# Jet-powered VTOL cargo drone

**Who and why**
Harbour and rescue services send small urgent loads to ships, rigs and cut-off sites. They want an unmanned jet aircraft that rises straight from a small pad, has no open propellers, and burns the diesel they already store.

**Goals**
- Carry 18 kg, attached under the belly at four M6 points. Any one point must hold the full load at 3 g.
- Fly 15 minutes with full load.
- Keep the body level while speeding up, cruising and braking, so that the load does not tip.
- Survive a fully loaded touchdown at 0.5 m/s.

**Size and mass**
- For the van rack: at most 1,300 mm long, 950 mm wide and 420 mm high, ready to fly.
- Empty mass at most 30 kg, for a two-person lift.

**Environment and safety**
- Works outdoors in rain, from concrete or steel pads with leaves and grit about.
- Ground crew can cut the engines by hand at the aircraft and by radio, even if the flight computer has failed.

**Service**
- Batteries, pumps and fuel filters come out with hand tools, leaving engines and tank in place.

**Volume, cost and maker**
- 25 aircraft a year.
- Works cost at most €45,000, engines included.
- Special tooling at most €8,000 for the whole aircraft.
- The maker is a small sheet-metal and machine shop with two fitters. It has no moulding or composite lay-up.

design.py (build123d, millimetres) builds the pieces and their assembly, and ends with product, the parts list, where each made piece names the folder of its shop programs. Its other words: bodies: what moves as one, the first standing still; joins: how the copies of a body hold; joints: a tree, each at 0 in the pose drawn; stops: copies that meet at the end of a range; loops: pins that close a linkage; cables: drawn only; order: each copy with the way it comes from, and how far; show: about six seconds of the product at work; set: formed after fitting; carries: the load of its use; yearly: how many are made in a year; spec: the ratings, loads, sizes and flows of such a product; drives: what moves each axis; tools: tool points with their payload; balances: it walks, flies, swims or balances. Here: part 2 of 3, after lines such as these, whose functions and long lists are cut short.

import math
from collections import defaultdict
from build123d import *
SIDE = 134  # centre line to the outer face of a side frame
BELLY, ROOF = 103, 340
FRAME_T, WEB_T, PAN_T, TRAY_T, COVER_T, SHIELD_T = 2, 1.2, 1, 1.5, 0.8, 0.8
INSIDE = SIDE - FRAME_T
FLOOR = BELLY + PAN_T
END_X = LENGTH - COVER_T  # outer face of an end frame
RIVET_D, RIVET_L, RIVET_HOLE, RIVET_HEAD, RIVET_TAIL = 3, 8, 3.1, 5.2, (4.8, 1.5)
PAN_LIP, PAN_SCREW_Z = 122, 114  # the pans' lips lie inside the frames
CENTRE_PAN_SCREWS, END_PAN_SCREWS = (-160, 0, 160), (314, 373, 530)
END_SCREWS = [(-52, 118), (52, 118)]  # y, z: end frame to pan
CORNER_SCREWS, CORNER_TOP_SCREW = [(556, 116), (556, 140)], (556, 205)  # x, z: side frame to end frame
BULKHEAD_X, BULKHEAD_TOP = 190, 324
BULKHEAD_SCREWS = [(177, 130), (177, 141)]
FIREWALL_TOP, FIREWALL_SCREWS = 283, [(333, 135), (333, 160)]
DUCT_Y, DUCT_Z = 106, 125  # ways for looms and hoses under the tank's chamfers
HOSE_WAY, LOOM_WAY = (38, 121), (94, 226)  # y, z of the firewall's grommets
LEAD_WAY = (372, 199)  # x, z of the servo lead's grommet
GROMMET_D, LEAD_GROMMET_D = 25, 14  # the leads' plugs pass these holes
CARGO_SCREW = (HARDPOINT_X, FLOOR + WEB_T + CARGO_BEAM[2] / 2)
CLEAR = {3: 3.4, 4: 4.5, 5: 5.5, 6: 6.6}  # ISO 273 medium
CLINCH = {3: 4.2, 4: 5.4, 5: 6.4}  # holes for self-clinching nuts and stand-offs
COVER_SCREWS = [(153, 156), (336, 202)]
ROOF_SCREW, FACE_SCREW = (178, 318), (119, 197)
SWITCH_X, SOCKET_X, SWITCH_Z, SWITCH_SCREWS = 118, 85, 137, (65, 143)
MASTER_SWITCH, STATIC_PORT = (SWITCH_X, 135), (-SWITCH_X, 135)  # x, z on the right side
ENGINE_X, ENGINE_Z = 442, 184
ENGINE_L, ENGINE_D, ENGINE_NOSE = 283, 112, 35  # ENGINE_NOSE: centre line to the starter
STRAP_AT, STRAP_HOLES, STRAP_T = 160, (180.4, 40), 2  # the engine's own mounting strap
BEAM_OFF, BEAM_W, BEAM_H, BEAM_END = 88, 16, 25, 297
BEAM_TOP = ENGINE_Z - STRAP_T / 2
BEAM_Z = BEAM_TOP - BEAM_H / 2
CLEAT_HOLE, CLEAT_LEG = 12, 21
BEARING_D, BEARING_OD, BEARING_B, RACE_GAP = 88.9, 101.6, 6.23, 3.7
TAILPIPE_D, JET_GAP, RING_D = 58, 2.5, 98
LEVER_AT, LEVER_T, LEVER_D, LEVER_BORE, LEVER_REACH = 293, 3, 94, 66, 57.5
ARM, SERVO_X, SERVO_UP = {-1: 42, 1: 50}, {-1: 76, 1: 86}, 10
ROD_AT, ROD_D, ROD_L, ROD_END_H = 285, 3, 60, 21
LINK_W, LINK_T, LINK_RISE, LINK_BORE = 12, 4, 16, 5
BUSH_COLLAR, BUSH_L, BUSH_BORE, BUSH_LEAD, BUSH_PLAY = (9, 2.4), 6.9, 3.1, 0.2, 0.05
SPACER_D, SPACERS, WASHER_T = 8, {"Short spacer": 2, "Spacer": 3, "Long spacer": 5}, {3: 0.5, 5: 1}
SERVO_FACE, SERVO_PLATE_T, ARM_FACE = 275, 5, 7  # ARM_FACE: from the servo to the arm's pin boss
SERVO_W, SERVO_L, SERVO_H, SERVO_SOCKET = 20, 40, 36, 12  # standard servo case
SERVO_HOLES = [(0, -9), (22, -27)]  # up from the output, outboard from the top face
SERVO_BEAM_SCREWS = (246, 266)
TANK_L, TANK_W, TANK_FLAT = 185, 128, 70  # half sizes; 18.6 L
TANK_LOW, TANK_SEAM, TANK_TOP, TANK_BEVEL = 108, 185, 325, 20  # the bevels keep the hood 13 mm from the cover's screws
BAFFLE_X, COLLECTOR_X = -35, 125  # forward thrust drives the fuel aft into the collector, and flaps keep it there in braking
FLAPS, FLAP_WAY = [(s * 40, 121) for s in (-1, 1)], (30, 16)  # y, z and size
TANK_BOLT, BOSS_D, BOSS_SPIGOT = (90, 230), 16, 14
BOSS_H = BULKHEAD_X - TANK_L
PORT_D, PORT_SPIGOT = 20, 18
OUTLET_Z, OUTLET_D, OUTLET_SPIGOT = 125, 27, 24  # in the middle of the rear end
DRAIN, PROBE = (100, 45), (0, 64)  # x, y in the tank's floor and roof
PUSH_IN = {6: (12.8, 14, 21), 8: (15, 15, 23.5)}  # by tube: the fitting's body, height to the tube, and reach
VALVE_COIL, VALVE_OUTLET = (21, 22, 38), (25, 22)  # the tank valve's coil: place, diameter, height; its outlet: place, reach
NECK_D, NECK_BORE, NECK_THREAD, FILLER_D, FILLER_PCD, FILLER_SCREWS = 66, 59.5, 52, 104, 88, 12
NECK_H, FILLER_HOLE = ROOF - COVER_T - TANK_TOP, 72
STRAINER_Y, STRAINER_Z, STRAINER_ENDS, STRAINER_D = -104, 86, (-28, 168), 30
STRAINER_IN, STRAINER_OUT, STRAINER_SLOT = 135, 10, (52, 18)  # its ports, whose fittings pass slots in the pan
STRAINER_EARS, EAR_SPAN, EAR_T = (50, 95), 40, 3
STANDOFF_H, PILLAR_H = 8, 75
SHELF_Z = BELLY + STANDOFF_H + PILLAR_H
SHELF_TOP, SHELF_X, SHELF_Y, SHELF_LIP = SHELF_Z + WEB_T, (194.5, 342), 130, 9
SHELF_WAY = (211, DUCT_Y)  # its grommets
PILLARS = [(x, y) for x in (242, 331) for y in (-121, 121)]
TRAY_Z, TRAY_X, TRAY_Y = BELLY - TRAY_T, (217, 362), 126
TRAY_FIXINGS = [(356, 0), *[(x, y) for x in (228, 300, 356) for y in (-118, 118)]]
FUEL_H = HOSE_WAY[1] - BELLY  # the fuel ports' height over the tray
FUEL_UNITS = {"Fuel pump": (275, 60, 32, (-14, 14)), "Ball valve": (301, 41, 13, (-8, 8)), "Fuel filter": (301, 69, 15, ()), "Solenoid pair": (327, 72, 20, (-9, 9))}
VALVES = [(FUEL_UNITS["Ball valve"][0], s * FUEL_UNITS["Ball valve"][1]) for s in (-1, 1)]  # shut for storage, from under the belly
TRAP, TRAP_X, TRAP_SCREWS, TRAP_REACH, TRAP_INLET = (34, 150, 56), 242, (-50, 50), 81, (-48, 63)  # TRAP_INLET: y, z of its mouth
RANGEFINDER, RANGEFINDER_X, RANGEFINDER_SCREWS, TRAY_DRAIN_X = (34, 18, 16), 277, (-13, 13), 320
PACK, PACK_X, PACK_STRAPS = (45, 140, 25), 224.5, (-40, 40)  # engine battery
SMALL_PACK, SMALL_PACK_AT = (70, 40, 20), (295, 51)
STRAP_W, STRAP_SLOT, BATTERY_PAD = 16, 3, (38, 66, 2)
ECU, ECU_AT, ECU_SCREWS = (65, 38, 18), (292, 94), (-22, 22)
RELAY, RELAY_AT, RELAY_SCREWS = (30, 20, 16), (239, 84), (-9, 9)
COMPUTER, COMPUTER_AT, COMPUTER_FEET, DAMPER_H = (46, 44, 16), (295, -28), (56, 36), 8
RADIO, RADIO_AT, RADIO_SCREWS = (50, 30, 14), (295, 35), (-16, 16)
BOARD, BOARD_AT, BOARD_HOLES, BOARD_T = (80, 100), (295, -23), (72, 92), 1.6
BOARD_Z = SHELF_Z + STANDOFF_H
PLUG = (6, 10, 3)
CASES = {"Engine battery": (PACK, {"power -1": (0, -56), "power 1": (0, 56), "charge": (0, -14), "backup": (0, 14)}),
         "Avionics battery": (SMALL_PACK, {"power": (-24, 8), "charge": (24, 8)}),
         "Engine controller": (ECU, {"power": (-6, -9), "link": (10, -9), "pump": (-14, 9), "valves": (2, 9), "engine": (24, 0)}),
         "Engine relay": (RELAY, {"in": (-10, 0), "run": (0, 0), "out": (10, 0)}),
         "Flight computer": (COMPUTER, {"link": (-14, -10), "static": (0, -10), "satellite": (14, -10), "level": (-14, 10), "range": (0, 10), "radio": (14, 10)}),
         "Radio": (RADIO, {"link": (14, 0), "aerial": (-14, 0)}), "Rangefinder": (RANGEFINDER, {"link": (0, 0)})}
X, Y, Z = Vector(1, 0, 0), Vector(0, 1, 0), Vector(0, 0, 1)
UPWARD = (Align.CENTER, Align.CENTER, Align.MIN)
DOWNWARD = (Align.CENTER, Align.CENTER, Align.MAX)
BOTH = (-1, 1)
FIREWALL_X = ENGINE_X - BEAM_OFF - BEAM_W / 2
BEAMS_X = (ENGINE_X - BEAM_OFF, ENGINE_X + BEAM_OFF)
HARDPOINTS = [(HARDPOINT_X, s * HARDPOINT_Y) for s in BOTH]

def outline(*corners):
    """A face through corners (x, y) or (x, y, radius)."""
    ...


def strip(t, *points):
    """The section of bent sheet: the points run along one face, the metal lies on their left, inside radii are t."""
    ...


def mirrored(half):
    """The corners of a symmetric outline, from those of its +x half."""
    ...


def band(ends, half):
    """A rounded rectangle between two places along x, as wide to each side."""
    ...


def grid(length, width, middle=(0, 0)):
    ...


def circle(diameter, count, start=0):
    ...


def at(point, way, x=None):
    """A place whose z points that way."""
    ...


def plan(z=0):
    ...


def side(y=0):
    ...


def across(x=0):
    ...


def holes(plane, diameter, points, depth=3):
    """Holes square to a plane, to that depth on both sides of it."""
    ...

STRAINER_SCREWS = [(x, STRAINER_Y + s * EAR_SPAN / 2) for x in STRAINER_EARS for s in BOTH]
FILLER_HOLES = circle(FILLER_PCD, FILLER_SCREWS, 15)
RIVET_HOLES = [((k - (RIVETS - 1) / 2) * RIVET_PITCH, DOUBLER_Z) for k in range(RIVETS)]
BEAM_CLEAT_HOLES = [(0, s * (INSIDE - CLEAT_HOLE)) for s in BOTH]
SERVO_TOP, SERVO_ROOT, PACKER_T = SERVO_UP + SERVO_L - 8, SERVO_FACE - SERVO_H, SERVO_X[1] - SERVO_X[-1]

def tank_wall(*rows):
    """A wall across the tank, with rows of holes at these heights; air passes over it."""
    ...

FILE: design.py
def make_tank_baffle():
    with BuildPart() as baffle:
        add(tank_wall(197, 255))
        holes(plan(), 48, [(0, TANK_LOW)])  # the last fuel passes under it
    return baffle.part


def make_collector_wall():  # holds 1.6 L round the outlet
    with BuildPart() as wall:
        add(tank_wall(255))
        with BuildSketch():
            with Locations(*FLAPS):
                RectangleRounded(*FLAP_WAY, 3)
        extrude(amount=WEB_T, mode=Mode.SUBTRACT)
    return wall.part


BOSS_IN, BOSS_TAP, PORT_IN = 9, 8, 2


def make_tank_boss():
    with BuildPart() as boss:
        Cylinder(BOSS_D / 2, BOSS_H, align=UPWARD)
        Cylinder(BOSS_SPIGOT / 2, BOSS_IN, align=DOWNWARD)
        holes(plan(BOSS_H), 5, [(0, 0)], BOSS_TAP)  # blind: no fuel reaches the thread
        holes(plan(BOSS_H), 4.2, [(0, 0)], BOSS_TAP + 2)
    return boss.part


def make_tank_port():
    with BuildPart() as port:
        Cylinder(PORT_D / 2, BOSS_H, align=UPWARD)
        Cylinder(PORT_SPIGOT / 2, PORT_IN, align=DOWNWARD)
        Hole(5, BOSS_H + PORT_IN)  # M10 x 1
    return port.part


OUTLET_IN, OUTLET_HOLE, OUTLET_TAP, OUTLET_DEPTH = 16, (8, -9), 8, 18.5  # OUTLET_HOLE: diameter and place


def make_outlet_port():
    """Blind, with a hole at +x that draws 4 mm above the collector's floor."""
    with BuildPart() as port:
        Cylinder(OUTLET_D / 2, BOSS_H, align=UPWARD)
        Cylinder(OUTLET_SPIGOT / 2, OUTLET_IN, align=DOWNWARD)
        holes(plan(BOSS_H), 10, [(0, 0)], OUTLET_TAP)  # M10 x 1
        holes(plan(BOSS_H), 9, [(0, 0)], OUTLET_DEPTH)
        holes(across(OUTLET_SPIGOT / 2), OUTLET_HOLE[0], [(0, OUTLET_HOLE[1])], OUTLET_SPIGOT / 2)
    return port.part


NECK_FLANGE, NECK_LAND, NECK_TUBE, NECK_IN, NECK_PITCH = 5, 6.5, 57, 9, 1.5
NECK_BLEED = (2, -4.5)  # diameter and place: filling stops at the neck's rim, at 18 L, and the 0.6 L of air above it breathe through here
NECK_OUTSIDE = [(NECK_TUBE / 2, -NECK_IN), (NECK_TUBE / 2, -2 * WEB_T), (NECK_D / 2, -2 * WEB_T), (NECK_D / 2, 0), (NECK_D / 2 + 1.5, 0), (NECK_D / 2 + 1.5, NECK_H - NECK_FLANGE), (49, NECK_H - NECK_FLANGE), (49, NECK_H)]
NECK_INSIDE = [(NECK_BORE / 2 + 0.5, NECK_H), (NECK_BORE / 2, NECK_H - 1), (NECK_BORE / 2, NECK_H - NECK_LAND), (NECK_THREAD / 2, NECK_H - NECK_LAND), (NECK_THREAD / 2, -NECK_IN)]


def make_filler_neck():
    with BuildPart() as neck:
        revolve(side() * outline(*NECK_OUTSIDE, *NECK_INSIDE), Axis.Z)  # M52 x 1.5
        holes(plan(NECK_H), 3, FILLER_HOLES, NECK_FLANGE)
        holes(across(NECK_TUBE / 2), NECK_BLEED[0], [(0, NECK_BLEED[1])], 4)
    return neck.part


def make_filler_flange():
    with BuildPart() as flange:
        Cylinder(FILLER_D / 2, FRAME_T, align=UPWARD)
        Hole(FILLER_HOLE / 2, FRAME_T)
        holes(plan(), CLEAR[3], FILLER_HOLES)
    return flange.part


CAP_D, CAP_H, CAP_L, CAP_LAND, CAP_LEAD, CAP_HOLLOW = 70, 18, 16, 59.3, 1, (45, 28)
VENT_D, VENT_HEAD, VENT_L, VENT_BORE = 16, (22, 7), 20, 5
SEAL_D, SEAL_AT, SEAL_GROOVE, CAP_RELIEF = 56, -3.2, 2.7, (49.6, -8.5, -6)  # O-ring 56 x 2, squeezed 12 % and greased


def make_filler_cap():
    with BuildPart() as cap:
        Cylinder(CAP_D / 2, CAP_H, align=UPWARD)  # knurled
        chamfer(cap.edges().sort_by(Axis.Z)[-1], 1)
        Cylinder(CAP_LAND / 2, -CAP_RELIEF[2], align=DOWNWARD)
        Cylinder(NECK_THREAD / 2, CAP_L, align=DOWNWARD)
        chamfer(cap.edges().sort_by(Axis.Z)[0], CAP_LEAD)
        for root, low, high in (CAP_RELIEF, (SEAL_D, SEAL_AT - SEAL_GROOVE / 2, SEAL_AT + SEAL_GROOVE / 2)):
            revolve(side() * outline((root / 2, low), (CAP_D, low), (CAP_D, high), (root / 2, high)), Axis.Z, mode=Mode.SUBTRACT)
        holes(plan(-CAP_L), CAP_HOLLOW[0], [(0, 0)], CAP_HOLLOW[1])
        Hole(VENT_D / 2, CAP_H)  # M16 x 1
    return cap.part


def make_tank_pad():
    with BuildPart() as pad:
        with BuildSketch():
            RectangleRounded(30, 130, 5)
        extrude(amount=TANK_LOW - FLOOR)
    return pad.part


# ================================================================ trays and board
def unit_screws(name):
    x, y, _, screws = FUEL_UNITS[name]
    return [(x, s * (y + d)) for s in BOTH for d in screws]


TRAY_SCREWS = [*[(TRAP_X, y) for y in TRAP_SCREWS], *[p for name in FUEL_UNITS for p in unit_screws(name)]]
RANGEFINDER_HOLES = [(RANGEFINDER_X + d, 0) for d in RANGEFINDER_SCREWS]
SHELF_SCREWS = [(x + d, s * y) for (x, y), screws in ((ECU_AT, ECU_SCREWS), (RELAY_AT, RELAY_SCREWS)) for s in BOTH for d in screws]
SHELF_WAYS = [(SHELF_WAY[0], s * SHELF_WAY[1]) for s in BOTH]
RADIO_HOLES = [(RADIO_AT[0] + d, RADIO_AT[1]) for d in RADIO_SCREWS]


def make_fuel_tray():
    """A belly panel that carries a bay's fuel units; it is let down with them for service."""
    with BuildPart() as tray:
        extrude(band(TRAY_X, TRAY_Y), TRAY_T, Z)
        holes(plan(), CLEAR[4], TRAY_FIXINGS)
        holes(plan(), CLEAR[3], TRAY_SCREWS + RANGEFINDER_HOLES)
        holes(plan(), 16, [(RANGEFINDER_X, 0)])  # the rangefinder looks through it in front
        holes(plan(), 8, [*VALVES, (TRAY_DRAIN_X, 0)])
    return tray.part


def shelf():
    """A closed deck from wall to wall: the electrics stand on it, the fuel stays below."""
    with BuildPart() as plate:
        section = strip(WEB_T, *mirrored([(SHELF_Y, WEB_T - SHELF_LIP), (SHELF_Y, WEB_T)]))
        extrude(across(SHELF_X[0]) * section, SHELF_X[1] - SHELF_X[0], X)
        with BuildSketch():
            with Locations(*[(PACK_X + s * (PACK[0] + STRAP_SLOT) / 2, y) for s in BOTH for y in PACK_STRAPS]):
                Rectangle(STRAP_SLOT, STRAP_W + 2)
        extrude(amount=WEB_T, mode=Mode.SUBTRACT)
        holes(plan(), CLEAR[3], PILLARS + SHELF_SCREWS)
        holes(plan(), GROMMET_D, SHELF_WAYS)
    return plate.part


def make_front_shelf():
    with BuildPart() as plate:
        add(shelf())
        holes(plan(), CLINCH[3], grid(*COMPUTER_FEET, COMPUTER_AT))
        holes(plan(), CLEAR[3], RADIO_HOLES)
    return plate.part


def make_rear_shelf():
    with BuildPart() as plate:
        add(shelf())
        holes(plan(), CLINCH[3], grid(*BOARD_HOLES, BOARD_AT))
        with BuildSketch():
            with Locations(*[(SMALL_PACK_AT[0], SMALL_PACK_AT[1] + s * (SMALL_PACK[1] + STRAP_SLOT) / 2) for s in BOTH]):
                Rectangle(STRAP_W + 2, STRAP_SLOT)
        extrude(amount=WEB_T, mode=Mode.SUBTRACT)
    return plate.part


def make_battery_pad():
    with BuildPart() as pad:
        with BuildSketch():
            RectangleRounded(*BATTERY_PAD[:2], 4)
        extrude(amount=BATTERY_PAD[2])
    return pad.part


def make_power_board():
    with BuildPart() as board:
        with BuildSketch():
            Rectangle(*BOARD)
        extrude(amount=BOARD_T)
        holes(plan(), 3.2, grid(*BOARD_HOLES))
    return board.part


# ================================================================ bought: turbojet, from the starter along z
FUEL_PORTS, ENGINE_SOCKET, ENGINE_PORT_Z = [(s * 8, -45) for s in BOTH], (0, 45), 54


def make_engine_intake():
    """Starter on its struts, intake bell, compressor shroud, and the cover over igniter and sensor wiring."""
    with BuildPart() as intake:
        revolve(side() * outline((40, 62), (52, 65, 12), (55, 84, 8), (55, 120), (54, 120), (54, 116), (49, 111), (38, 111), (31, 108), (27.5, 100), (27.5, 68, 7), (36, 62)), Axis.Z)
        revolve(side() * outline((31, 74), (52, 74), (52, 108), (36, 108), (31, 99)), Axis.Z, mode=Mode.SUBTRACT)
        revolve(side() * outline((0, 0), (15, 0, 12), (15, 62), (9, 80), (0, 83)), Axis.Z)
        for k in range(3):
            extrude(Rot(0, 0, 120 * k + 30) * (side() * outline((13, 42), (37.5, 61), (37.5, 63), (35, 63), (13, 52))), 1, both=True)
        with Locations(*[(*p, ENGINE_PORT_Z) for p in FUEL_PORTS]):
            Cylinder(4.5, 14, align=UPWARD)  # push-in joints for 4 mm tube
            Hole(2.05, 12)
        with Locations((*ENGINE_SOCKET, ENGINE_PORT_Z)):
            Box(16, 9, 14, align=UPWARD)
    return intake.part


def make_intake_guard():  # a basket of 1 mm wire mesh over the bell, 85 cm2 open; drawn as a shell
    with BuildPart() as guard:
        revolve(side() * strip(0.5, (15, 14), (39, 14), (39, 62)), Axis.Z)
    return guard.part


def make_engine_tailpipe():
    pipe = TAILPIPE_D / 2
    with BuildPart() as tail:
        revolve(side() * outline((34, 231), (44, 231), (44, 234), (36, 234), (pipe, 249), (pipe, ENGINE_L), (pipe - 0.5, ENGINE_L), (pipe - 0.5, 249), (34, 232)), Axis.Z)
        revolve(side() * outline((0, 231), (21, 231), (15, 244), (5, 264), (0, 264)), Axis.Z)  # tail cone
        with Locations((0, 0, 232.5)):
            with PolarLocations(25, 3):
                Box(20, 1, 1.4, align=UPWARD)
    return tail.part


def make_engine_case():
    r, half = ENGINE_D / 2, STRAP_HOLES[0] / 2 + 5
    with BuildPart() as case:
        revolve(side() * outline((54, 120), (r, 120), (r, 126), (55, 127), (55, 212, 30), (44, 231), (34, 231), (34, 214), (54, 208)), Axis.Z)
        revolve(side() * outline((5.05, 119), (46, 119), (46, 123), (13, 123), (13, 208), (22, 210), (22, 219), (5.05, 219), (5.05, 209), (9, 209), (9, 129), (5.05, 129)), Axis.Z)  # shaft tunnel and bearings
        for count, z, inner, outer, height in ((12, 111, 39, 45, 9), (11, 214.5, 21, 35, 4)):  # diffuser, guide vanes
            with Locations((0, 0, z)):
                with PolarLocations((inner + outer) / 2, count):
                    Box(outer - inner, 1, height, align=UPWARD)
        with BuildSketch(plan(STRAP_AT - 25)):  # mounting strap
            Circle(r)
            Rectangle(2 * half, STRAP_T)
            Circle(54.5, mode=Mode.SUBTRACT)
        extrude(amount=50)
        holes(side(), CLEAR[4], grid(*STRAP_HOLES, (0, STRAP_AT)))
    return case.part


def make_engine_combustor():
    with BuildPart() as can:
        revolve(side() * outline((18, 207), (18, 130), (48, 130), (48, 198), (34, 214), (33, 214), (47, 198), (47, 131), (19, 131), (19, 207)), Axis.Z)
        with Locations((0, 0, 130.5)):
            with PolarLocations(34, 8):  # vaporiser tubes
                Cylinder(3.5, 50, align=UPWARD)
                Hole(2.5, 51)
        for z in (152, 180):
            with Locations(*[at((x, y, z), (x, y, 0)) for x, y in circle(95, 8, 22.5)]):
                Hole(3, 3)
    return can.part


def make_engine_rotor():
    with BuildPart() as rotor:
        revolve(side() * outline((0, 84), (5, 84), (8, 92), (11, 104), (20, 114), (36, 117), (36, 118.5), (5, 118.5), (5, 219.5), (22, 220.5), (22, 227), (5, 228), (0, 230)), Axis.Z)
        for k in range(10):  # radial compressor
            extrude(Rot(0, 0, 36 * k) * (side() * outline((6, 94), (26.5, 94), (26.5, 100), (30.3, 108.8), (35.5, 111.2), (35.5, 117.5), (6, 117.5))), 0.5, both=True)
        with Locations(*[Rot(0, 0, 360 * k / 17) * Pos(27, 0, 223.7) * Rot(40, 0, 0) for k in range(17)]):  # axial turbine
            Box(12.4, 1, 7)
    return rotor.part


# ================================================================ bought: swivel drive
def bearing_ring(bore, outer):
    pitch = (BEARING_D + BEARING_OD) / 4
    with BuildPart() as ring:
        with BuildSketch(side()):
            with Locations(((bore + outer) / 4, BEARING_B / 2)):
                RectangleRounded((outer - bore) / 2, BEARING_B, 0.4)
            with Locations((pitch, BEARING_B / 2)):
                Circle(1.65, mode=Mode.SUBTRACT)
        revolve(axis=Axis.Z)
    return ring.part


def make_bearing_outer_ring():
    return bearing_ring((BEARING_D + BEARING_OD + RACE_GAP) / 2, BEARING_OD)


def make_bearing_inner_ring():
    return bearing_ring(BEARING_D, (BEARING_D + BEARING_OD - RACE_GAP) / 2)


def make_bearing_balls():
    pitch = (BEARING_D + BEARING_OD) / 4
    with BuildPart() as balls:
        revolve(side() * outline((pitch - 0.5, 2.7), (pitch + 0.5, 2.7), (pitch + 0.5, 5.2), (pitch - 0.5, 5.2)), Axis.Z)
        with Locations((0, 0, BEARING_B / 2)):
            with PolarLocations(pitch, 18, 5):
                Sphere(1.6)
    return balls.part


def make_servo_case():
    """The output stands on z = 0; both long sides have tapped holes."""
    with BuildPart() as case:
        with BuildSketch():
            with Locations((0, SERVO_L / 2 - SERVO_W / 2)):
                RectangleRounded(SERVO_W, SERVO_L, 2)
        extrude(amount=-SERVO_H)
        Cylinder(6.5, 0.6, align=UPWARD)
        Hole(3, 8)
        for s in BOTH:
            holes(across(s * SERVO_W / 2), 3, SERVO_HOLES, 6.5)
        with Locations((0, SERVO_SOCKET, -SERVO_H)):
            Box(8, 6, 3, align=DOWNWARD)  # socket
    return case.part


def make_servo_output():
    with BuildPart() as output:
        with Locations((0, 0, -7.9)):
            Cylinder(2.95, 12.4, align=UPWARD)  # 25-tooth spline
        holes(plan(4.5), 3, [(0, 0)], 6)
    return output.part


def servo_arm(length):
    with BuildPart() as arm:
        with BuildSketch(plan(2)):
            add(outline((-7, 0), (7, 0), (4.8, length + 4.8, 4.5), (-4.8, length + 4.8, 4.5)))
        extrude(amount=4)
        with Locations((0, 0, 1)):
            Cylinder(7.5, 5, align=UPWARD)
        with Locations((0, length, 6)):
            Cylinder(4.5, ARM_FACE - 6, align=UPWARD)
        holes(plan(), 5.9, [(0, 0)], 4.5)
        holes(plan(), 3.2, [(0, 0)], 8)
        holes(plan(), 3, [(0, length)], 8)
    return arm.part


def make_rod_end():
    with BuildPart() as body:
        Cylinder(6, 4.5, rotation=(90, 0, 0))
        with BuildSketch(plan(-ROD_END_H)):
            RegularPolygon(3.5, 6, major_radius=False)
        extrude(amount=3)
        with Locations((0, 0, -ROD_END_H)):
            Cylinder(3.25, ROD_END_H - 5, align=UPWARD)
            Hole(1.5, 10)
        Sphere(4, mode=Mode.SUBTRACT)
    return body.part


def make_rod_end_ball():
    with BuildPart() as ball:
        Sphere(3.97)
        Box(8, 8, 6, mode=Mode.INTERSECT)
        Hole(1.5, 4)
    return ball.part


# ================================================================ bought: fuel system
def inline_unit(name, diameter, foot):
    """A round body between two ports, on a foot with tapped holes."""
    _, _, half, screws = FUEL_UNITS[name]
    with BuildPart() as unit:
        Box(10, foot, FUEL_H, align=UPWARD)
        with Locations(at((0, 0, FUEL_H), Y)):
            Cylinder(diameter / 2, 2 * half - 12)
            Cylinder(5.5, 2 * half)
            Hole(1.5, half)
        holes(plan(), 3, [(0, d) for d in screws], 5.5)
    return unit.part


def make_air_trap():
    """A header tank for two engines, with 12 s of fuel at full thrust: inlet and bleed screw on top, an outlet at each end."""
    wall, (mouth, inlet) = 1.5, TRAP_INLET
    with BuildPart() as trap:
        with BuildSketch():
            RectangleRounded(*TRAP[:2], 6)
        extrude(amount=TRAP[2])
        with BuildSketch(plan(TRAP[2])):
            with Locations((0, 30)):
                RegularPolygon(4, 6, major_radius=False)
        extrude(amount=5)
        with Locations((0, mouth + 12, TRAP[2])):
            Box(13, 24, 13, align=UPWARD)
        with Locations(at((0, 0, FUEL_H), Y)):
            Cylinder(4.5, 2 * TRAP_REACH)
            Hole(1.5, TRAP_REACH)
        with BuildSketch(plan(wall)):
            RectangleRounded(TRAP[0] - 2 * wall, TRAP[1] - 2 * wall, 6 - wall)
        extrude(amount=TRAP[2] - 2 * wall, mode=Mode.SUBTRACT)
        with Locations(*[(0, y) for y in TRAP_SCREWS]):
            Cylinder(4, 7, align=UPWARD)
        holes(side(mouth), 5, [(0, inlet)], 19)
        holes(plan(TRAP[2] + 1), 6, [(0, mouth + 18)], 9)
        holes(plan(), 3, [(0, y) for y in TRAP_SCREWS], 5.5)
    return trap.part


PUMP_H, FILTER_STUD = FUEL_H + 15, (8, 5)

def make_fuel_pump():
    with BuildPart() as pump:
        add(inline_unit("Fuel pump", 24, 38))
        with Locations((0, 0, PUMP_H)):
            Box(10, 12, 7, align=DOWNWARD)  # socket
    return pump.part


def make_ball_valve():
    with BuildPart() as valve:
        add(inline_unit("Ball valve", 14, 23))
        holes(side(FUEL_UNITS["Ball valve"][2]), FILTER_STUD[0], [(0, FUEL_H)], FILTER_STUD[1] + 1)  # M8 x 1
        Cylinder(3.5, TRAY_T, align=DOWNWARD)  # slotted spindle, open
        with Locations((0, 0, -TRAY_T)):
            Box(1.2, 8, TRAY_T, align=UPWARD, mode=Mode.SUBTRACT)
    return valve.part


def make_fuel_filter():
    """Screws into the ball valve; its origin lies on the tray, under its middle."""
    half = FUEL_UNITS["Fuel filter"][2]
    with BuildPart() as unit:
        with Locations(at((0, -half, FUEL_H), Y)):
            Cylinder(FILTER_STUD[0] / 2, FILTER_STUD[1], align=DOWNWARD)
            Cylinder(7, 2 * half - 6, align=UPWARD)
            Cylinder(4.5, 2 * half, align=UPWARD)
        with Locations(at((0, 0, FUEL_H), Y)):
            Hole(1.5, 2 * half)
            Cylinder(4.5, half, mode=Mode.SUBTRACT)
    return unit.part


SOLENOID_GAP, SOLENOID_H = 3.5, 40


def make_solenoid_pair():
    """One inlet at +y; start and main outlets at -y."""
    _, _, half, screws = FUEL_UNITS["Solenoid pair"]
    with BuildPart() as block:
        Box(16, 2 * half - 8, FUEL_H + 8, align=UPWARD)
        with Locations(*[(0, d, 0) for d in screws]):
            Cylinder(6.5, SOLENOID_H - 3, align=UPWARD)
        Box(8, 10, SOLENOID_H, align=UPWARD)
        for way, z in ((Y, FUEL_H), (-Y, FUEL_H - SOLENOID_GAP), (-Y, FUEL_H + SOLENOID_GAP)):
            with Locations(at((0, 0, z), way)):
                Cylinder(3.3, half, align=UPWARD)
                Cylinder(1.5, half, align=UPWARD, mode=Mode.SUBTRACT)
        with Locations((0, 0, FUEL_H)):
            Box(4, 4, 10, mode=Mode.SUBTRACT)
        holes(plan(), 3, [(0, d) for d in screws], 5.5)
    return block.part


def make_tank_valve():
    """On a swivelling M10 x 1 stud along z, its coil at +x and its outlet at +y; drawn open."""
    (coil, coil_d, top), (outlet, reach) = VALVE_COIL, VALVE_OUTLET
    with BuildPart() as valve:
        add(make_drain_plug())
        Cylinder(6, coil, align=UPWARD)
        with Locations((0, 0, coil)):
            Box(16, 18, coil_d)
        with Locations(at((8, 0, coil), X)):
            Cylinder(coil_d / 2, top - 8, align=UPWARD)
        with Locations((top - 10, coil_d / 2, coil)):
            Box(10, 2 * PLUG[2], 6)  # socket
        with Locations(at((0, 0, outlet), Y)):
            Cylinder(6.5, reach, align=UPWARD)
            Cylinder(3.5, reach, align=UPWARD, mode=Mode.SUBTRACT)
        holes(plan(), 6, [(0, 0)], outlet + 3)
    return valve.part


def make_flap_valve():  # its flap hangs ajar, and is drawn as one with its frame
    wide, high = FLAP_WAY
    with BuildPart() as valve:
        with BuildSketch():
            RectangleRounded(wide + 6, high + 6, 2)
            RectangleRounded(wide, high, 3, mode=Mode.SUBTRACT)
        extrude(amount=2)
        with Locations(Pos(0, high / 2 + 1.5, 3) * Rot(-10, 0, 0)):
            Cylinder(1.4, wide, rotation=(0, 90, 0))
            Box(wide + 3, high + 3, 0.8, align=(Align.CENTER, Align.MAX, Align.CENTER))
    return valve.part


def make_vent_valve():  # its float shuts it when fuel reaches it or the aircraft lies over
    with BuildPart() as valve:
        Cylinder(VENT_HEAD[0] / 2, VENT_HEAD[1], align=UPWARD)
        Cylinder(VENT_D / 2, VENT_L, align=DOWNWARD)
        with Locations((0, 0, -VENT_L)):
            Cylinder(VENT_BORE / 2 + 1, VENT_L + VENT_HEAD[1] - 1, align=UPWARD, mode=Mode.SUBTRACT)
        holes(side(), VENT_BORE, [(0, VENT_HEAD[1] / 2)], VENT_HEAD[0])
    return valve.part


def fitting(tube, ways):
    """A swivelling push-in fitting on an M10 x 1 stud."""
    diameter, height, reach = PUSH_IN[tube]
    with BuildPart() as body:
        Cylinder(5, 6, align=DOWNWARD)
        with BuildSketch():
            RegularPolygon(6.5, 6, major_radius=False)
        extrude(amount=5)
        with Locations((0, 0, 5)):
            Cylinder(diameter / 2, height + diameter / 2 - 5, align=UPWARD)
        for mode, radius in ((Mode.ADD, diameter / 2 - 0.3), (Mode.SUBTRACT, tube / 2 - 0.5)):
            with Locations(*[at((0, 0, height), way) for way in ways]):
                Cylinder(radius, reach, align=UPWARD, mode=mode)
        with Locations((0, 0, -6)):
            Cylinder(3, height + 10, align=UPWARD, mode=Mode.SUBTRACT)
    return body.part


def make_strainer_elbow():
    return fitting(8, [X])


def make_feed_tee():
    return fitting(6, [X, -X])


def make_drain_plug():
    with BuildPart() as plug:
        Cylinder(5, 6, align=DOWNWARD)
        with BuildSketch():
            RegularPolygon(6.5, 6, major_radius=False)
        extrude(amount=4)
    return plug.part


SENDER_H = 7


def make_level_sender():  # a capacitive probe, which the pressure in the hull does not sway; it ends 3 mm above the floor
    with BuildPart() as sender:
        add(make_drain_plug())
        Cylinder(6.5, SENDER_H, align=UPWARD)
        Cylinder(4, TANK_TOP + BOSS_H - TANK_LOW - WEB_T - 3, align=DOWNWARD)
    return sender.part


def make_fuel_strainer():
    """Hangs under the belly, where its origin lies; the element comes out forward, behind the hexagon cap."""
    (front, rear), r, drop = STRAINER_ENDS, STRAINER_D / 2, STRAINER_Z - BELLY
    ports, ears = [(x, 0) for x in (STRAINER_IN, STRAINER_OUT)], [(x, y - STRAINER_Y) for x, y in STRAINER_SCREWS]
    with BuildPart() as strainer:
        with Locations(*[(x, 0, 0) for x in STRAINER_EARS]):
            Box(12, EAR_SPAN + 10, EAR_T, align=DOWNWARD)
        with Locations(*[(*p, PAN_T) for p in ports]):
            Cylinder(8, 12, align=DOWNWARD)
        revolve(Pos(0, 0, drop) * outline((front, 0), (front, r, 4), (rear, r, r - 2), (rear, 0)), Axis((0, 0, drop), X))
        with BuildSketch(across(front)):
            with Locations((0, drop)):
                RegularPolygon(6.5, 6, major_radius=False)
        extrude(amount=-6)
        with Locations(at((front + 4, 0, drop), X)):
            Cylinder(8, rear - front - 14, align=UPWARD, mode=Mode.SUBTRACT)
        holes(plan(), CLEAR[4], ears, EAR_T)
        holes(plan(PAN_T), 10, ports, 12)
    return strainer.part


# ================================================================ bought: electrics
def case(size, screws=(), radius=3):
    with BuildPart() as box:
        with BuildSketch():
            RectangleRounded(*size[:2], radius)
        extrude(amount=size[2])
        if screws:
            holes(plan(), 3, [(d, 0) for d in screws], 5.5)
    return box.part


def socketed_case(name, screws=()):
    size, sockets = CASES[name]
    with BuildPart() as box:
        add(case(size, screws))
        with Locations(*[(*p, size[2]) for p in sockets.values()]):
            Box(*PLUG, align=UPWARD)
    return box.part


def make_engine_battery():
    return socketed_case("Engine battery")


def make_avionics_battery():
    return socketed_case("Avionics battery")


def battery_strap(width, height):
    with BuildPart() as strap:
        with BuildSketch(side()):
            with Locations((0, (height - WEB_T) / 2)):
                RectangleRounded(width + 2, height + WEB_T + 2, 1)
                Rectangle(width, height + WEB_T, mode=Mode.SUBTRACT)
        extrude(amount=STRAP_W / 2, both=True)
    return strap.part


def make_battery_strap():
    return battery_strap(PACK[0], PACK[2] + BATTERY_PAD[2])


def make_short_battery_strap():
    return battery_strap(SMALL_PACK[1], SMALL_PACK[2] + BATTERY_PAD[2])


def make_engine_controller():
    return socketed_case("Engine controller", ECU_SCREWS)


def make_engine_relay():
    return socketed_case("Engine relay", RELAY_SCREWS)


def make_flight_computer():
    with BuildPart() as unit:
        add(case((COMPUTER_FEET[0] + 8, COMPUTER_FEET[1] + 8, 2)))
        add(socketed_case("Flight computer"))
        holes(plan(), CLEAR[3], grid(*COMPUTER_FEET))
    return unit.part


def make_damper():
    with BuildPart() as damper:
        Cylinder(4, DAMPER_H, align=UPWARD)
        Cylinder(1.5, 5, align=DOWNWARD)
        holes(plan(DAMPER_H), 3, [(0, 0)], 5)
    return damper.part


def make_radio():
    return socketed_case("Radio", RADIO_SCREWS)


def make_rangefinder():
    with BuildPart() as unit:
        add(socketed_case("Rangefinder", RANGEFINDER_SCREWS))
        holes(plan(), 13, [(0, 0)], 2)  # lens
    return unit.part


def puck(diameter, height):
    with BuildPart() as body:
        Cylinder(diameter / 2, height, align=UPWARD)
        fillet(body.edges().sort_by(Axis.Z)[-1], 5)
        Cylinder(6, 9, align=DOWNWARD)  # M12 x 1
    return body.part


def make_satellite_receiver():
    return puck(54, 13)


def make_aerial():
    return puck(36, 15)


def make_stop_receiver():
    return puck(46, 15)


SWITCH_L, SOCKET_BACK = 17, 15


def make_master_switch():
    with BuildPart() as switch:
        Cylinder(11, 4, align=UPWARD)
        chamfer(switch.edges().sort_by(Axis.Z)[-1], 1)
        Cylinder(9.5, SWITCH_L, align=DOWNWARD)  # M19 x 1
        Box(2, 8, 10, mode=Mode.SUBTRACT)  # keyway
    return switch.part


def make_static_port():
    with BuildPart() as port:
        Cone(10, 8, 1.5, align=UPWARD)
        Cylinder(6, SOCKET_BACK, align=DOWNWARD)  # M12 x 1
        Hole(0.75, SOCKET_BACK)
    return port.part


def make_stop_switch():
    with BuildPart() as switch:
        Cylinder(11, 4, align=UPWARD)
        chamfer(switch.edges().sort_by(Axis.Z)[-1], 1)
        Cylinder(7.5, 6, align=UPWARD)
        Cylinder(9.5, SWITCH_L, align=DOWNWARD)  # M19 x 1
    return switch.part


def make_service_socket():
    with BuildPart() as socket:
        add(case((17, 15, 4), radius=1.5))
        Cylinder(6, SOCKET_BACK, align=DOWNWARD)  # M12 x 1
        with Locations(*[(0, s * 3.5, 4) for s in BOTH]):
            Box(11, 3.5, 6, mode=Mode.SUBTRACT)
    return socket.part


# ================================================================ bought: fasteners
PITCH = {3: 0.5, 4: 0.7, 5: 0.8, 6: 1}
KEY = {3: 2, 4: 2.5, 5: 3, 6: 4}


def screw(standard, d, length):
    r = d / 2
    head = {"ISO7380": [(0.95 * d, 0), (0.95 * d, 0.1 * d), (0.7 * d, 0.45 * d, 0.6 * d), (0.38 * d, 0.55 * d), (0, 0.55 * d)],
            "ISO4762": [(0.875 * d, 0), (0.875 * d, 0.9 * d), (0.8 * d, d), (0, d)],
            "ISO10642": [(1.12 * d, 0), (0, 0)]}[standard]
    with BuildPart() as body:
        revolve(side() * outline((0, -length), (0.38 * d, -length), (r, 0.12 * d - length), (r, -0.62 * d if standard == "ISO10642" else 0), *head), Axis.Z)
        with BuildSketch(plan(head[-1][1])):
            RegularPolygon(KEY[d] / 2, 6, major_radius=False)
        extrude(amount=-0.35 * d, mode=Mode.SUBTRACT)
    return body.part


def nut(d, flats, height, collar=0):
    with BuildPart() as body:
        with BuildSketch():
            RegularPolygon(flats / 2, 6, major_radius=False)
        extrude(amount=height)
        if collar:
            Cylinder(0.46 * flats, collar, align=UPWARD)
        Hole(d / 2, height + collar)
    return body.part


def sleeve(bore, outer, length):
    with BuildPart() as body:
        Cylinder(outer / 2, length, align=UPWARD)
        Hole(bore / 2, length)
    return body.part


def dowel(d, length):
    with BuildPart() as body:
        Cylinder(d / 2, length, align=UPWARD)
        chamfer(body.edges().filter_by(GeomType.CIRCLE), d / 10)
    return body.part


def clinch_nut(d, outer, height, shank=0.9):
    with BuildPart() as body:
        Cylinder(outer / 2, height, align=UPWARD)
        Cylinder(CLINCH[d] / 2, shank, align=DOWNWARD)
        Hole(d / 2, height)
    return body.part


def grommet(hole, bore, outer, panel, lip):
    with BuildPart() as body:
        revolve(side() * outline((bore / 2, lip), (outer / 2, lip), (outer / 2, 0), (hole / 2, 0), (hole / 2, -panel), (outer / 2, -panel),
                                 (outer / 2, -panel - lip), (bore / 2, -panel - lip)), Axis.Z)
    return body.part


def make_rivet():
    """As set, through a side frame and its doubler."""
    r, head, tail, grip = RIVET_D / 2, RIVET_HEAD / 2, RIVET_TAIL[0] / 2, 2 * FRAME_T
    end = -grip - RIVET_TAIL[1]
    with BuildPart() as rivet:
        revolve(side() * outline((0, end), (tail, end, 0.5), (tail, -grip), (r, -grip), (r, r - head), (head, 0), (0, 0)), Axis.Z)
    return rivet.part


def make_pillar():
    with BuildPart() as pillar:
        with BuildSketch():
            RegularPolygon(2.75, 6, major_radius=False)
        extrude(amount=PILLAR_H)
        Cylinder(1.5, 7, align=DOWNWARD)
        holes(plan(PILLAR_H), 3, [(0, 0)], 8)
    return pillar.part


def make_cap_seal():
    with BuildPart() as seal:
        Torus(SEAL_D / 2 + 1, 1)
    return seal.part


# Screws: standard, thread, length, finish.
# All go in with thread-locking compound, but for the hatches' and those in lock nuts; on the swivels it is a ceramic one.
SCREWS = {"Frame screw": ("ISO7380", 4, 8, "stainless steel"), "Black frame screw": ("ISO7380", 4, 8, "blackened steel"),
          "Long frame screw": ("ISO7380", 4, 12, "blackened steel"), "Skid screw": ("ISO7380", 4, 12, "stainless steel"),
          "Cover screw": ("ISO7380", 3, 6, "blackened steel"), "Long cover screw": ("ISO7380", 3, 8, "blackened steel"),
          "Unit screw": ("ISO7380", 3, 6, "stainless steel"), "Long unit screw": ("ISO7380", 3, 8, "stainless steel"),
          "Beam screw": ("ISO4762", 4, 30, "blackened steel"), "Engine screw": ("ISO4762", 4, 12, "stainless steel"),
          "Carrier screw": ("ISO10642", 6, 25, "blackened steel"), "Leg screw": ("ISO10642", 5, 25, "blackened steel"),
          "Upper bolt": ("ISO7380", 5, 16, "stainless steel"), "Leg bolt": ("ISO7380", 5, 35, "stainless steel"),
          "Tank bolt": ("ISO7380", 5, 8, "stainless steel"), "Lever screw": ("ISO7380", 3, 8, "stainless steel"),
          "Retainer screw": ("ISO10642", 3, 10, "stainless steel"), "Stop screw": ("ISO4762", 4, 10, "blackened steel"),
          "Pin bolt": ("ISO7380", 3, 10, "stainless steel"), "Long pin bolt": ("ISO7380", 3, 12, "stainless steel"), "Rod bolt": ("ISO7380", 3, 14, "stainless steel"),
          "Servo screw": ("ISO7380", 3, 10, "blackened steel"), "Long servo screw": ("ISO7380", 3, 20, "blackened steel")}

# ================================================================ where every copy stands, in the order of assembly
# Clinch nuts and stand-offs hold by the sheet that flows into their undercuts; their join is named "press"
PLACES, BODIES, JOINS, ORDER, JOINTS, STOPS, LOOPS, DRIVES = defaultdict(list), {"frame": []}, [], [], [], [], [], []
DATUM = Location()
ENDS = {1: DATUM, -1: Rot(0, 0, 180)}
PODS = {"front left": (-1, -1), "front right": (-1, 1), "rear left": (1, -1), "rear right": (1, 1)}


def point(frame, p):
    return (frame * Pos(*p)).position


def heading(frame, way):
    return [round(v, 6) for v in point(frame, tuple(way)) - frame.position]


def copy(piece, place, body="frame"):
    PLACES[piece].append(place)
    BODIES.setdefault(body, []).append(name := f"{piece}-{len(PLACES[piece])}")
    return name


def put(names, way=None, travel=30, frame=DATUM):
    names = [names] if isinstance(names, str) else names
    return {"put": names} if way is None else {"put": names, "from": heading(frame, way), "travel": travel}


def fit(piece, frame, points, way, travel=15, body="frame", join=None):
    """Copies of a fastener or fitting that come from the way their z points."""
    names = [copy(piece, frame * at(p, way), body) for p in points]
    if join:
        JOINS.extend([name, *join] for name in names)
    return put(names, way, travel, frame)


def group(name, steps, way=None, travel=30, frame=DATUM):
    return [{"group": name, "steps": steps}, put("@" + name, way, travel, frame)]


def on_side(points, y):
    return [(x, y, z) for x, z in points]


def on_wall(points, x):
    return [(x, y, z) for y, z in points]


def on_level(points, z):
    return [(x, y, z) for x, y in points]


def side_nuts(size, host, frame, points, inner):
    return [fit(f"Clinch nut M{size}", frame, on_side(points, s * inner), -Y * s, 6, join=(host, "press")) for s in BOTH]


def side_screws(piece, frame, points, outer=SIDE):
    return [fit(piece, frame, on_side(points, s * outer), Y * s) for s in BOTH]


def side_frame(s):
    plate = copy("Side frame left" if s < 0 else "Side frame right", Location(side(s * SIDE + (s < 0) * FRAME_T)))
    doubler = copy("Frame doubler", Location(side(s * INSIDE + (s < 0) * FRAME_T)))
    JOINS.append([doubler, plate, "glue"])  # toughened epoxy on faces abraded bare; the rivets are set wet, and keep it from peeling
    steps = [put(plate), fit("Clinch nut M3", DATUM, on_side(mirrored(COVER_SCREWS), s * INSIDE), -Y * s, 6, join=(plate, "press")),
             put(doubler, -Y * s, 10), fit("Rivet", DATUM, on_side(RIVET_HOLES, s * SIDE), Y * s, join=(doubler, "stake")),
             fit("Lead grommet", DATUM, on_side(mirrored([LEAD_WAY]), s * SIDE), Y * s, 8)]
    if s < 0:
        panel, back = copy("Switch plate", Location(side(WEB_T - INSIDE))), WEB_T - INSIDE
        screws = [(x, SWITCH_Z) for x in SWITCH_SCREWS]
        units = [copy(name, at((x, -INSIDE, SWITCH_Z), -Y, X)) for name, x in (("Stop switch", SWITCH_X), ("Service socket", SOCKET_X))]
        steps += group("switch panel", [put(panel), fit("Clinch nut M3", DATUM, on_side(screws, back), Y, 6, join=(panel, "press")), put(units, -Y),
                                        fit("Switch nut", DATUM, [(SWITCH_X, back, SWITCH_Z)], Y, 25), fit("Socket nut", DATUM, [(SOCKET_X, back, SWITCH_Z)], Y, 25)], Y)
        steps.append(fit("Unit screw", DATUM, on_side(screws, -SIDE), -Y))
    else:
        for unit, fixing, place in (("Master switch", "Switch nut", MASTER_SWITCH), ("Static port", "Socket nut", STATIC_PORT)):
            steps += [fit(unit, DATUM, on_side([place], SIDE), Y, 25), fit(fixing, DATUM, on_side([place], INSIDE), -Y, 25)]
    return group(f"side frame {'left' if s < 0 else 'right'}", steps, Y * s)


def build_hull():
    pan = copy("Centre pan", DATUM)
    centre = [(x, PAN_SCREW_Z) for x in CENTRE_PAN_SCREWS]
    pads = [copy("Tank pad", Pos(s * 150, 0, FLOOR)) for s in BOTH]
    JOINS.extend([pad, pan, "glue"] for pad in pads)
    steps = [put(pan), *side_nuts(4, pan, DATUM, centre, INSIDE - PAN_T), put(pads, Z),
             fit("Clinch nut M4", DATUM, on_level(STRAINER_SCREWS, FLOOR), Z, 6, join=(pan, "press"))]
    ORDER.extend([*group("centre pan", steps), *side_frame(-1), *side_frame(1), *side_screws("Frame screw", DATUM, centre)])
    for end, frame in ENDS.items():
        name, screws = "front" if end < 0 else "rear", [(x, PAN_SCREW_Z) for x in END_PAN_SCREWS]
        pan, bulkhead = copy("End pan", frame), copy("Bulkhead", frame)
        standoffs = fit("Stand-off", frame, on_level(PILLARS, BELLY), Z, join=(pan, "press"))
        ORDER.extend(group(f"{name} pan", [put(pan), *side_nuts(4, pan, frame, screws, INSIDE - PAN_T), put(standoffs["put"], -Z, 12),
                                           fit("Clinch nut M4", frame, on_wall(END_SCREWS, END_X - WEB_T - PAN_T), -X, 6, join=(pan, "press")),
                                           fit("Clinch nut M4", frame, on_level(TRAY_FIXINGS, FLOOR), Z, 6, join=(pan, "press"))], -Z))
        ORDER.extend(side_screws("Frame screw", frame, screws))
        steps = [put(bulkhead), *side_nuts(4, bulkhead, frame, BULKHEAD_SCREWS, INSIDE - WEB_T),
                 *(side_nuts(3, bulkhead, frame, [ROOF_SCREW], SIDE - WEB_T) if end < 0 else []),
                 fit("Grommet", frame, on_wall(mirrored([(DUCT_Y, DUCT_Z)]), BULKHEAD_X + WEB_T), X, 8)]
        ORDER.extend([{"group": f"{name} bulkhead", "steps": steps},
                      {"put": [f"@{name} bulkhead"], "path": [[end * 26, 0, 0], [0, 0, 160]]}])  # its flanges slide in under the doublers
        ORDER.extend([*side_screws("Black frame screw", frame, BULKHEAD_SCREWS), put(copy("Cargo beam", frame * Pos(CARGO_SCREW[0], 0, CARGO_SCREW[1])), Z, 230),
                      put([copy("Hardpoint", frame * Pos(*p, BELLY)) for p in HARDPOINTS], -Z), *side_screws("Long frame screw", frame, [CARGO_SCREW])])


def build_tank():
    tub, hood = copy("Tank tub", DATUM), copy("Tank hood", DATUM)
    drain = fit("Tank port", DATUM, on_level([DRAIN], TANK_LOW), -Z, join=(tub, "weld"))
    baffle, wall = copy("Tank baffle", Location(across(BAFFLE_X))), copy("Collector wall", Location(across(COLLECTOR_X)))
    flaps = [copy("Flap valve", Location(across(COLLECTOR_X + WEB_T)) * Pos(*p)) for p in FLAPS]
    neck = copy("Filler neck", Pos(0, 0, TANK_TOP))
    JOINS.extend([[neck, hood, "weld"], [hood, tub, "weld"], [baffle, tub, "weld"], [wall, tub, "weld"], *[[flap, wall, "weld"] for flap in flaps]])  # TIG
    steps = [put(tub), drain, put(baffle, Z, 100), *group("collector wall", [put(wall), put(flaps, X, 10)], Z, 100),
             *group("tank hood", [put(hood), put(neck, Z, 20), fit("Tank port", DATUM, on_level([PROBE], TANK_TOP), Z, join=(hood, "weld"))], Z, 160)]
    for end, name in ((-1, "front"), (1, "rear")):
        plate = copy(f"Tank {name} end", Location(across(end * TANK_L - (end > 0) * WEB_T)))
        JOINS.extend([plate, shell, "weld"] for shell in (tub, hood))
        parts = [put(plate), fit("Tank boss", DATUM, on_wall(mirrored([TANK_BOLT]), end * TANK_L), X * end, join=(plate, "weld"))]
        if end > 0:
            outlet = copy("Outlet port", at((TANK_L, 0, OUTLET_Z), X, -Z))
            JOINS.append([outlet, plate, "weld"])
            parts.append(put(outlet, X, 20))
        steps += group(f"tank {name} end", parts, X * end)
    ORDER.extend(group("tank", steps, Z, 240))
    ORDER.extend(fit("Tank bolt", frame, on_wall(mirrored([TANK_BOLT]), BULKHEAD_X + WEB_T), X) for frame in ENDS.values())
    ORDER.extend([put(copy("Tank valve", at((BULKHEAD_X, 0, OUTLET_Z), X, Z)), X, 15), fit("Drain plug", DATUM, on_level([DRAIN], TANK_LOW - BOSS_H), -Z),
                  fit("Level sender", DATUM, on_level([PROBE], TANK_TOP + BOSS_H), Z, 230)])
    fittings = [copy(piece, Pos(x, STRAINER_Y, FLOOR)) for piece, x in (("Strainer elbow", STRAINER_IN), ("Feed tee", STRAINER_OUT))]
    ORDER.extend([*group("strainer", [put(copy("Fuel strainer", Pos(0, STRAINER_Y, BELLY))), put(fittings, Z, 10)], -Z, 30),
                  fit("Black frame screw", DATUM, on_level(STRAINER_SCREWS, BELLY - EAR_T), -Z)])


def build_ends():
    for end, frame in ENDS.items():
        name = "front" if end < 0 else "rear"
        wall, plate = copy("Firewall", frame), copy("End frame", frame)
        ORDER.append({"group": f"{name} firewall", "steps": [put(wall), *side_nuts(4, wall, frame, FIREWALL_SCREWS, INSIDE - WEB_T),
                                                             fit("Grommet", frame, on_wall(mirrored([HOSE_WAY, LOOM_WAY]), FIREWALL_X), X, 8)]})
        ORDER.extend([{"put": [f"@{name} firewall"], "path": [[0, 0, 3], [end * 17, 0, 0], [0, 0, 200]]}, *side_screws("Black frame screw", frame, FIREWALL_SCREWS)])
        for x, turn in zip(BEAMS_X, (0, 180)):
            for s in BOTH:
                place = frame * Pos(x, s * INSIDE, BEAM_TOP - BEAM_H) * Rot(0, 0, 90 - 90 * s)
                cleat = copy("Cleat", place)
                nuts = [fit("Clinch nut M4", place, [p], way, 4, join=(cleat, "press")) for p, way in (((0, -CLEAT_HOLE, -FRAME_T), -Z), ((0, -FRAME_T, -CLEAT_HOLE), -Y))]
                ORDER.extend([*group(cleat.lower(), [put(cleat), *nuts], -Y, 20, place), fit("Black frame screw", place, [(0, FRAME_T, -CLEAT_HOLE)], Y)])
            place = frame * Pos(x, 0, BEAM_Z) * Rot(0, 0, turn)
            ORDER.extend([put(copy("Cross beam", place), -Y, 440), fit("Beam screw", place, on_level(BEAM_CLEAT_HOLES, BEAM_H / 2), Z, 35)])
        ORDER.extend(group(f"{name} end frame", [put(plate), *side_nuts(4, plate, frame, CORNER_SCREWS, INSIDE - WEB_T), *side_nuts(3, plate, frame, [CORNER_TOP_SCREW], INSIDE - WEB_T),
                                                 fit("Clinch nut M3", frame, on_wall(mirrored([FACE_SCREW]), END_X - WEB_T), -X, 6, join=(plate, "press"))], X, 40, frame))
        ORDER.extend([*side_screws("Black frame screw", frame, CORNER_SCREWS[:1]), *side_screws("Frame screw", frame, CORNER_SCREWS[1:]),
                      fit("Frame screw", frame, on_wall(END_SCREWS, END_X), X)])


def build_bay(end, frame):
    name = "front" if end < 0 else "rear"
    units = {unit: [copy(unit, frame * Pos(x, s * y, BELLY) * Rot(0, 0, 90 - 90 * s)) for s in BOTH] for unit, (x, y, *_) in FUEL_UNITS.items()}
    filters = [put(unit, Y * s, 10, frame) for unit, s in zip(units.pop("Fuel filter"), BOTH)]
    units = [copy("Air trap", Pos(end * TRAP_X, 0, BELLY)), *sum(units.values(), []), *([copy("Rangefinder", frame * Pos(RANGEFINDER_X, 0, BELLY))] if end < 0 else [])]
    screws = TRAY_SCREWS + (RANGEFINDER_HOLES if end < 0 else [])
    tray = [put(copy("Fuel tray", frame * Pos(0, 0, TRAY_Z))), put(units, Z), fit("Unit screw", frame, on_level(screws, TRAY_Z), -Z), *filters]
    ORDER.append(fit("Pillar", frame, on_level(PILLARS, BELLY + STANDOFF_H), Z, 200))

    plate, top = copy(f"{name.title()} shelf", frame * Pos(0, 0, SHELF_Z)), frame * Pos(0, 0, SHELF_TOP)
    units = [copy(unit, top * Pos(x, s * y)) for unit, (x, y) in (("Engine controller", ECU_AT), ("Engine relay", RELAY_AT)) for s in BOTH]
    if end < 0:
        feet = grid(*COMPUTER_FEET, COMPUTER_AT)
        steps = [fit("Clinch nut M3", frame, on_level(feet, SHELF_Z), -Z, 6, join=(plate, "press")), fit("Damper", top, on_level(feet, 0), Z),
                 put(copy("Flight computer", top * Pos(*COMPUTER_AT, DAMPER_H)), Z), fit("Unit screw", top, on_level(feet, DAMPER_H + 2), Z, 25)]
        units.append(copy("Radio", top * Pos(*RADIO_AT)))
    else:
        feet = grid(*BOARD_HOLES, BOARD_AT)
        standoffs = fit("Stand-off", frame, on_level(feet, SHELF_Z), Z, join=(plate, "press"))
        steps = [put(standoffs["put"], -Z, 12), put(copy("Power board", frame * Pos(*BOARD_AT, BOARD_Z)), Z), fit("Unit screw", frame, on_level(feet, BOARD_Z + BOARD_T), Z)]
    steps += [fit("Grommet", top, on_level(SHELF_WAYS, 0), Z, 8), put(units, Z), fit("Unit screw", frame, on_level(SHELF_SCREWS + (RADIO_HOLES if end < 0 else []), SHELF_Z), -Z)]
    ORDER.extend([*group(f"{name} shelf", [put(plate), *steps], Z, 160), fit("Unit screw", frame, on_level(PILLARS, SHELF_TOP), Z)])

    large, small, on_pad = top * Pos(PACK_X, 0), top * Pos(*SMALL_PACK_AT), Pos(0, 0, BATTERY_PAD[2])
    pads = [copy("Battery pad", large * Pos(0, s * PACK[1] / 4)) for s in BOTH]
    packs = [(copy("Engine battery", large * on_pad), [copy("Battery strap", large * Pos(0, y)) for y in PACK_STRAPS])]
    if end > 0:
        pads.append(copy("Battery pad", small * Rot(0, 0, 90)))
        packs.append((copy("Avionics battery", small * on_pad), [copy("Short battery strap", small * Rot(0, 0, 90))]))
    JOINS.extend([pad, plate, "glue"] for pad in pads)
    ORDER.append(put(pads, Z, 150))
    for pack, straps in packs:
        JOINS.extend([strap, other, "tie"] for strap in straps for other in (pack, plate))  # closed by hook and loop
        ORDER.extend([put(pack, Z, 150), {"put": straps, "in_place": "tied"}])
    ORDER.extend([*group(f"{name} fuel tray", tray, -Z, 75), fit("Black frame screw", frame, on_level(TRAY_FIXINGS, TRAY_Z), -Z)])


def pod_frame(end, s):
    return at((end * ENGINE_X, 0, ENGINE_Z), Y * s, -X * s)


def build_servo(name, end, s, lean):
    pod, hand = pod_frame(end, s), end * s  # hand: the way along the pod's x to the middle of the aircraft
    servo, out, arm = pod * Pos(hand * SERVO_X[end], SERVO_UP, SERVO_FACE), X * hand, f"{name} arm"
    outer, inner = BEAM_OFF + BEAM_W / 2, SERVO_X[end] - SERVO_W / 2
    shield = inner - SPACERS["Spacer"] - SHIELD_T

    def flank(x):
        return [(hand * (x - SERVO_X[end]), up, z) for up, z in SERVO_HOLES]

    def upright(piece, x, t):
        return copy(piece, pod * at((hand * x + (hand > 0) * t, 0, 0), -X, Z))

    drive = [copy("Servo case", servo), copy("Servo output", servo * lean, arm)]
    steps = [put(drive), *([put(upright("Servo packer", outer - PACKER_T, PACKER_T), out, 15, pod)] if end < 0 else []),
             put(upright("Servo plate", outer, SERVO_PLATE_T), out, 15, pod),
             fit("Long servo screw" if end < 0 else "Servo screw", servo, flank(outer + SERVO_PLATE_T), out, 25),
             fit("Spacer", servo, flank(inner), -out), put(upright("Heat shield", shield, SHIELD_T), -out, 15, pod), fit("Long unit screw", servo, flank(shield), -out),
             put(copy("Short servo arm" if end < 0 else "Servo arm", servo * lean, arm), Z, 15, pod), fit("Unit screw", servo, [(0, 0, 6)], Z, body=arm)]
    ORDER.extend([*group(f"{name} servo", steps, out, 80, pod),
                  fit("Long frame screw", pod, [(hand * (outer + SERVO_PLATE_T), BEAM_Z - ENGINE_Z, y) for y in SERVO_BEAM_SCREWS], out)])
    return drive


def rod_steps(name, pod, lever_pin, arm_pin):
    """The steps that hang the push rod on the lever, and those that join it to the arm."""
    nozzle, arm, rod = (f"{name} {part}" for part in ("nozzle", "arm", "rod"))
    along = (arm_pin - lever_pin).normalized()
    steps = [put(copy("Push rod", pod * at((lever_pin + arm_pin) / 2, along), rod))]
    for ball, way, body in ((lever_pin, -along, nozzle), (arm_pin, along, arm)):
        place = pod * at(ball, way, Z.cross(way))
        steps += [put(copy("Rod nut", place * Pos(0, 0, -ROD_END_H - 2.4), rod), way, 20, pod),
                  put([copy("Rod end", place, rod), copy("Rod end ball", pod * Pos(ball), body)], way, 20, pod)]
    return ([put(copy("Long spacer", pod * Pos(lever_pin + Z * 3), nozzle), -Z, 15, pod), *group(f"{name} link", steps, -Z, 20, pod),
             fit("Rod bolt", pod, [lever_pin - Z * 3], -Z, body=nozzle)], [fit("Pin bolt", pod, [arm_pin + Z * 3], Z, body=arm)])


def link_steps(name, pod, lever_pin, arm_pin):
    """The same for the arched link."""
    nozzle, arm, rod = (f"{name} {part}" for part in ("nozzle", "arm", "rod"))
    along, arm_face, lever_face = (arm_pin - lever_pin).normalized(), SERVO_FACE + ARM_FACE, LEVER_AT - SPACERS["Short spacer"]
    up = Z * math.copysign(1, along.X)
    link = pod * at((lever_pin.X, lever_pin.Y, (arm_face + lever_face) / 2), up, along) * Pos(0, 0, -LINK_T / 2)

    def pin(p, face, way, bolt, body):
        levels = [Vector(p.X, p.Y, face) + way * d for d in (0, BUSH_L, BUSH_L + WASHER_T[3])]
        return [fit(piece, pod, [level], way, body=body) for piece, level in zip(("Link bush", "Washer M3", bolt), levels)]

    on_lever, on_arm = pin(lever_pin, lever_face, -Z, "Long pin bolt", nozzle), pin(arm_pin, arm_face, Z, "Long pin bolt", arm)
    spacer = fit("Short spacer", pod, [(lever_pin.X, lever_pin.Y, LEVER_AT)], -Z, body=nozzle)
    return [spacer, on_lever[0], put(copy("Arched link", link, rod), -Z, 15, pod), *on_lever[1:], put(on_arm[0]["put"], -Z, 15, pod)], on_arm[1:]
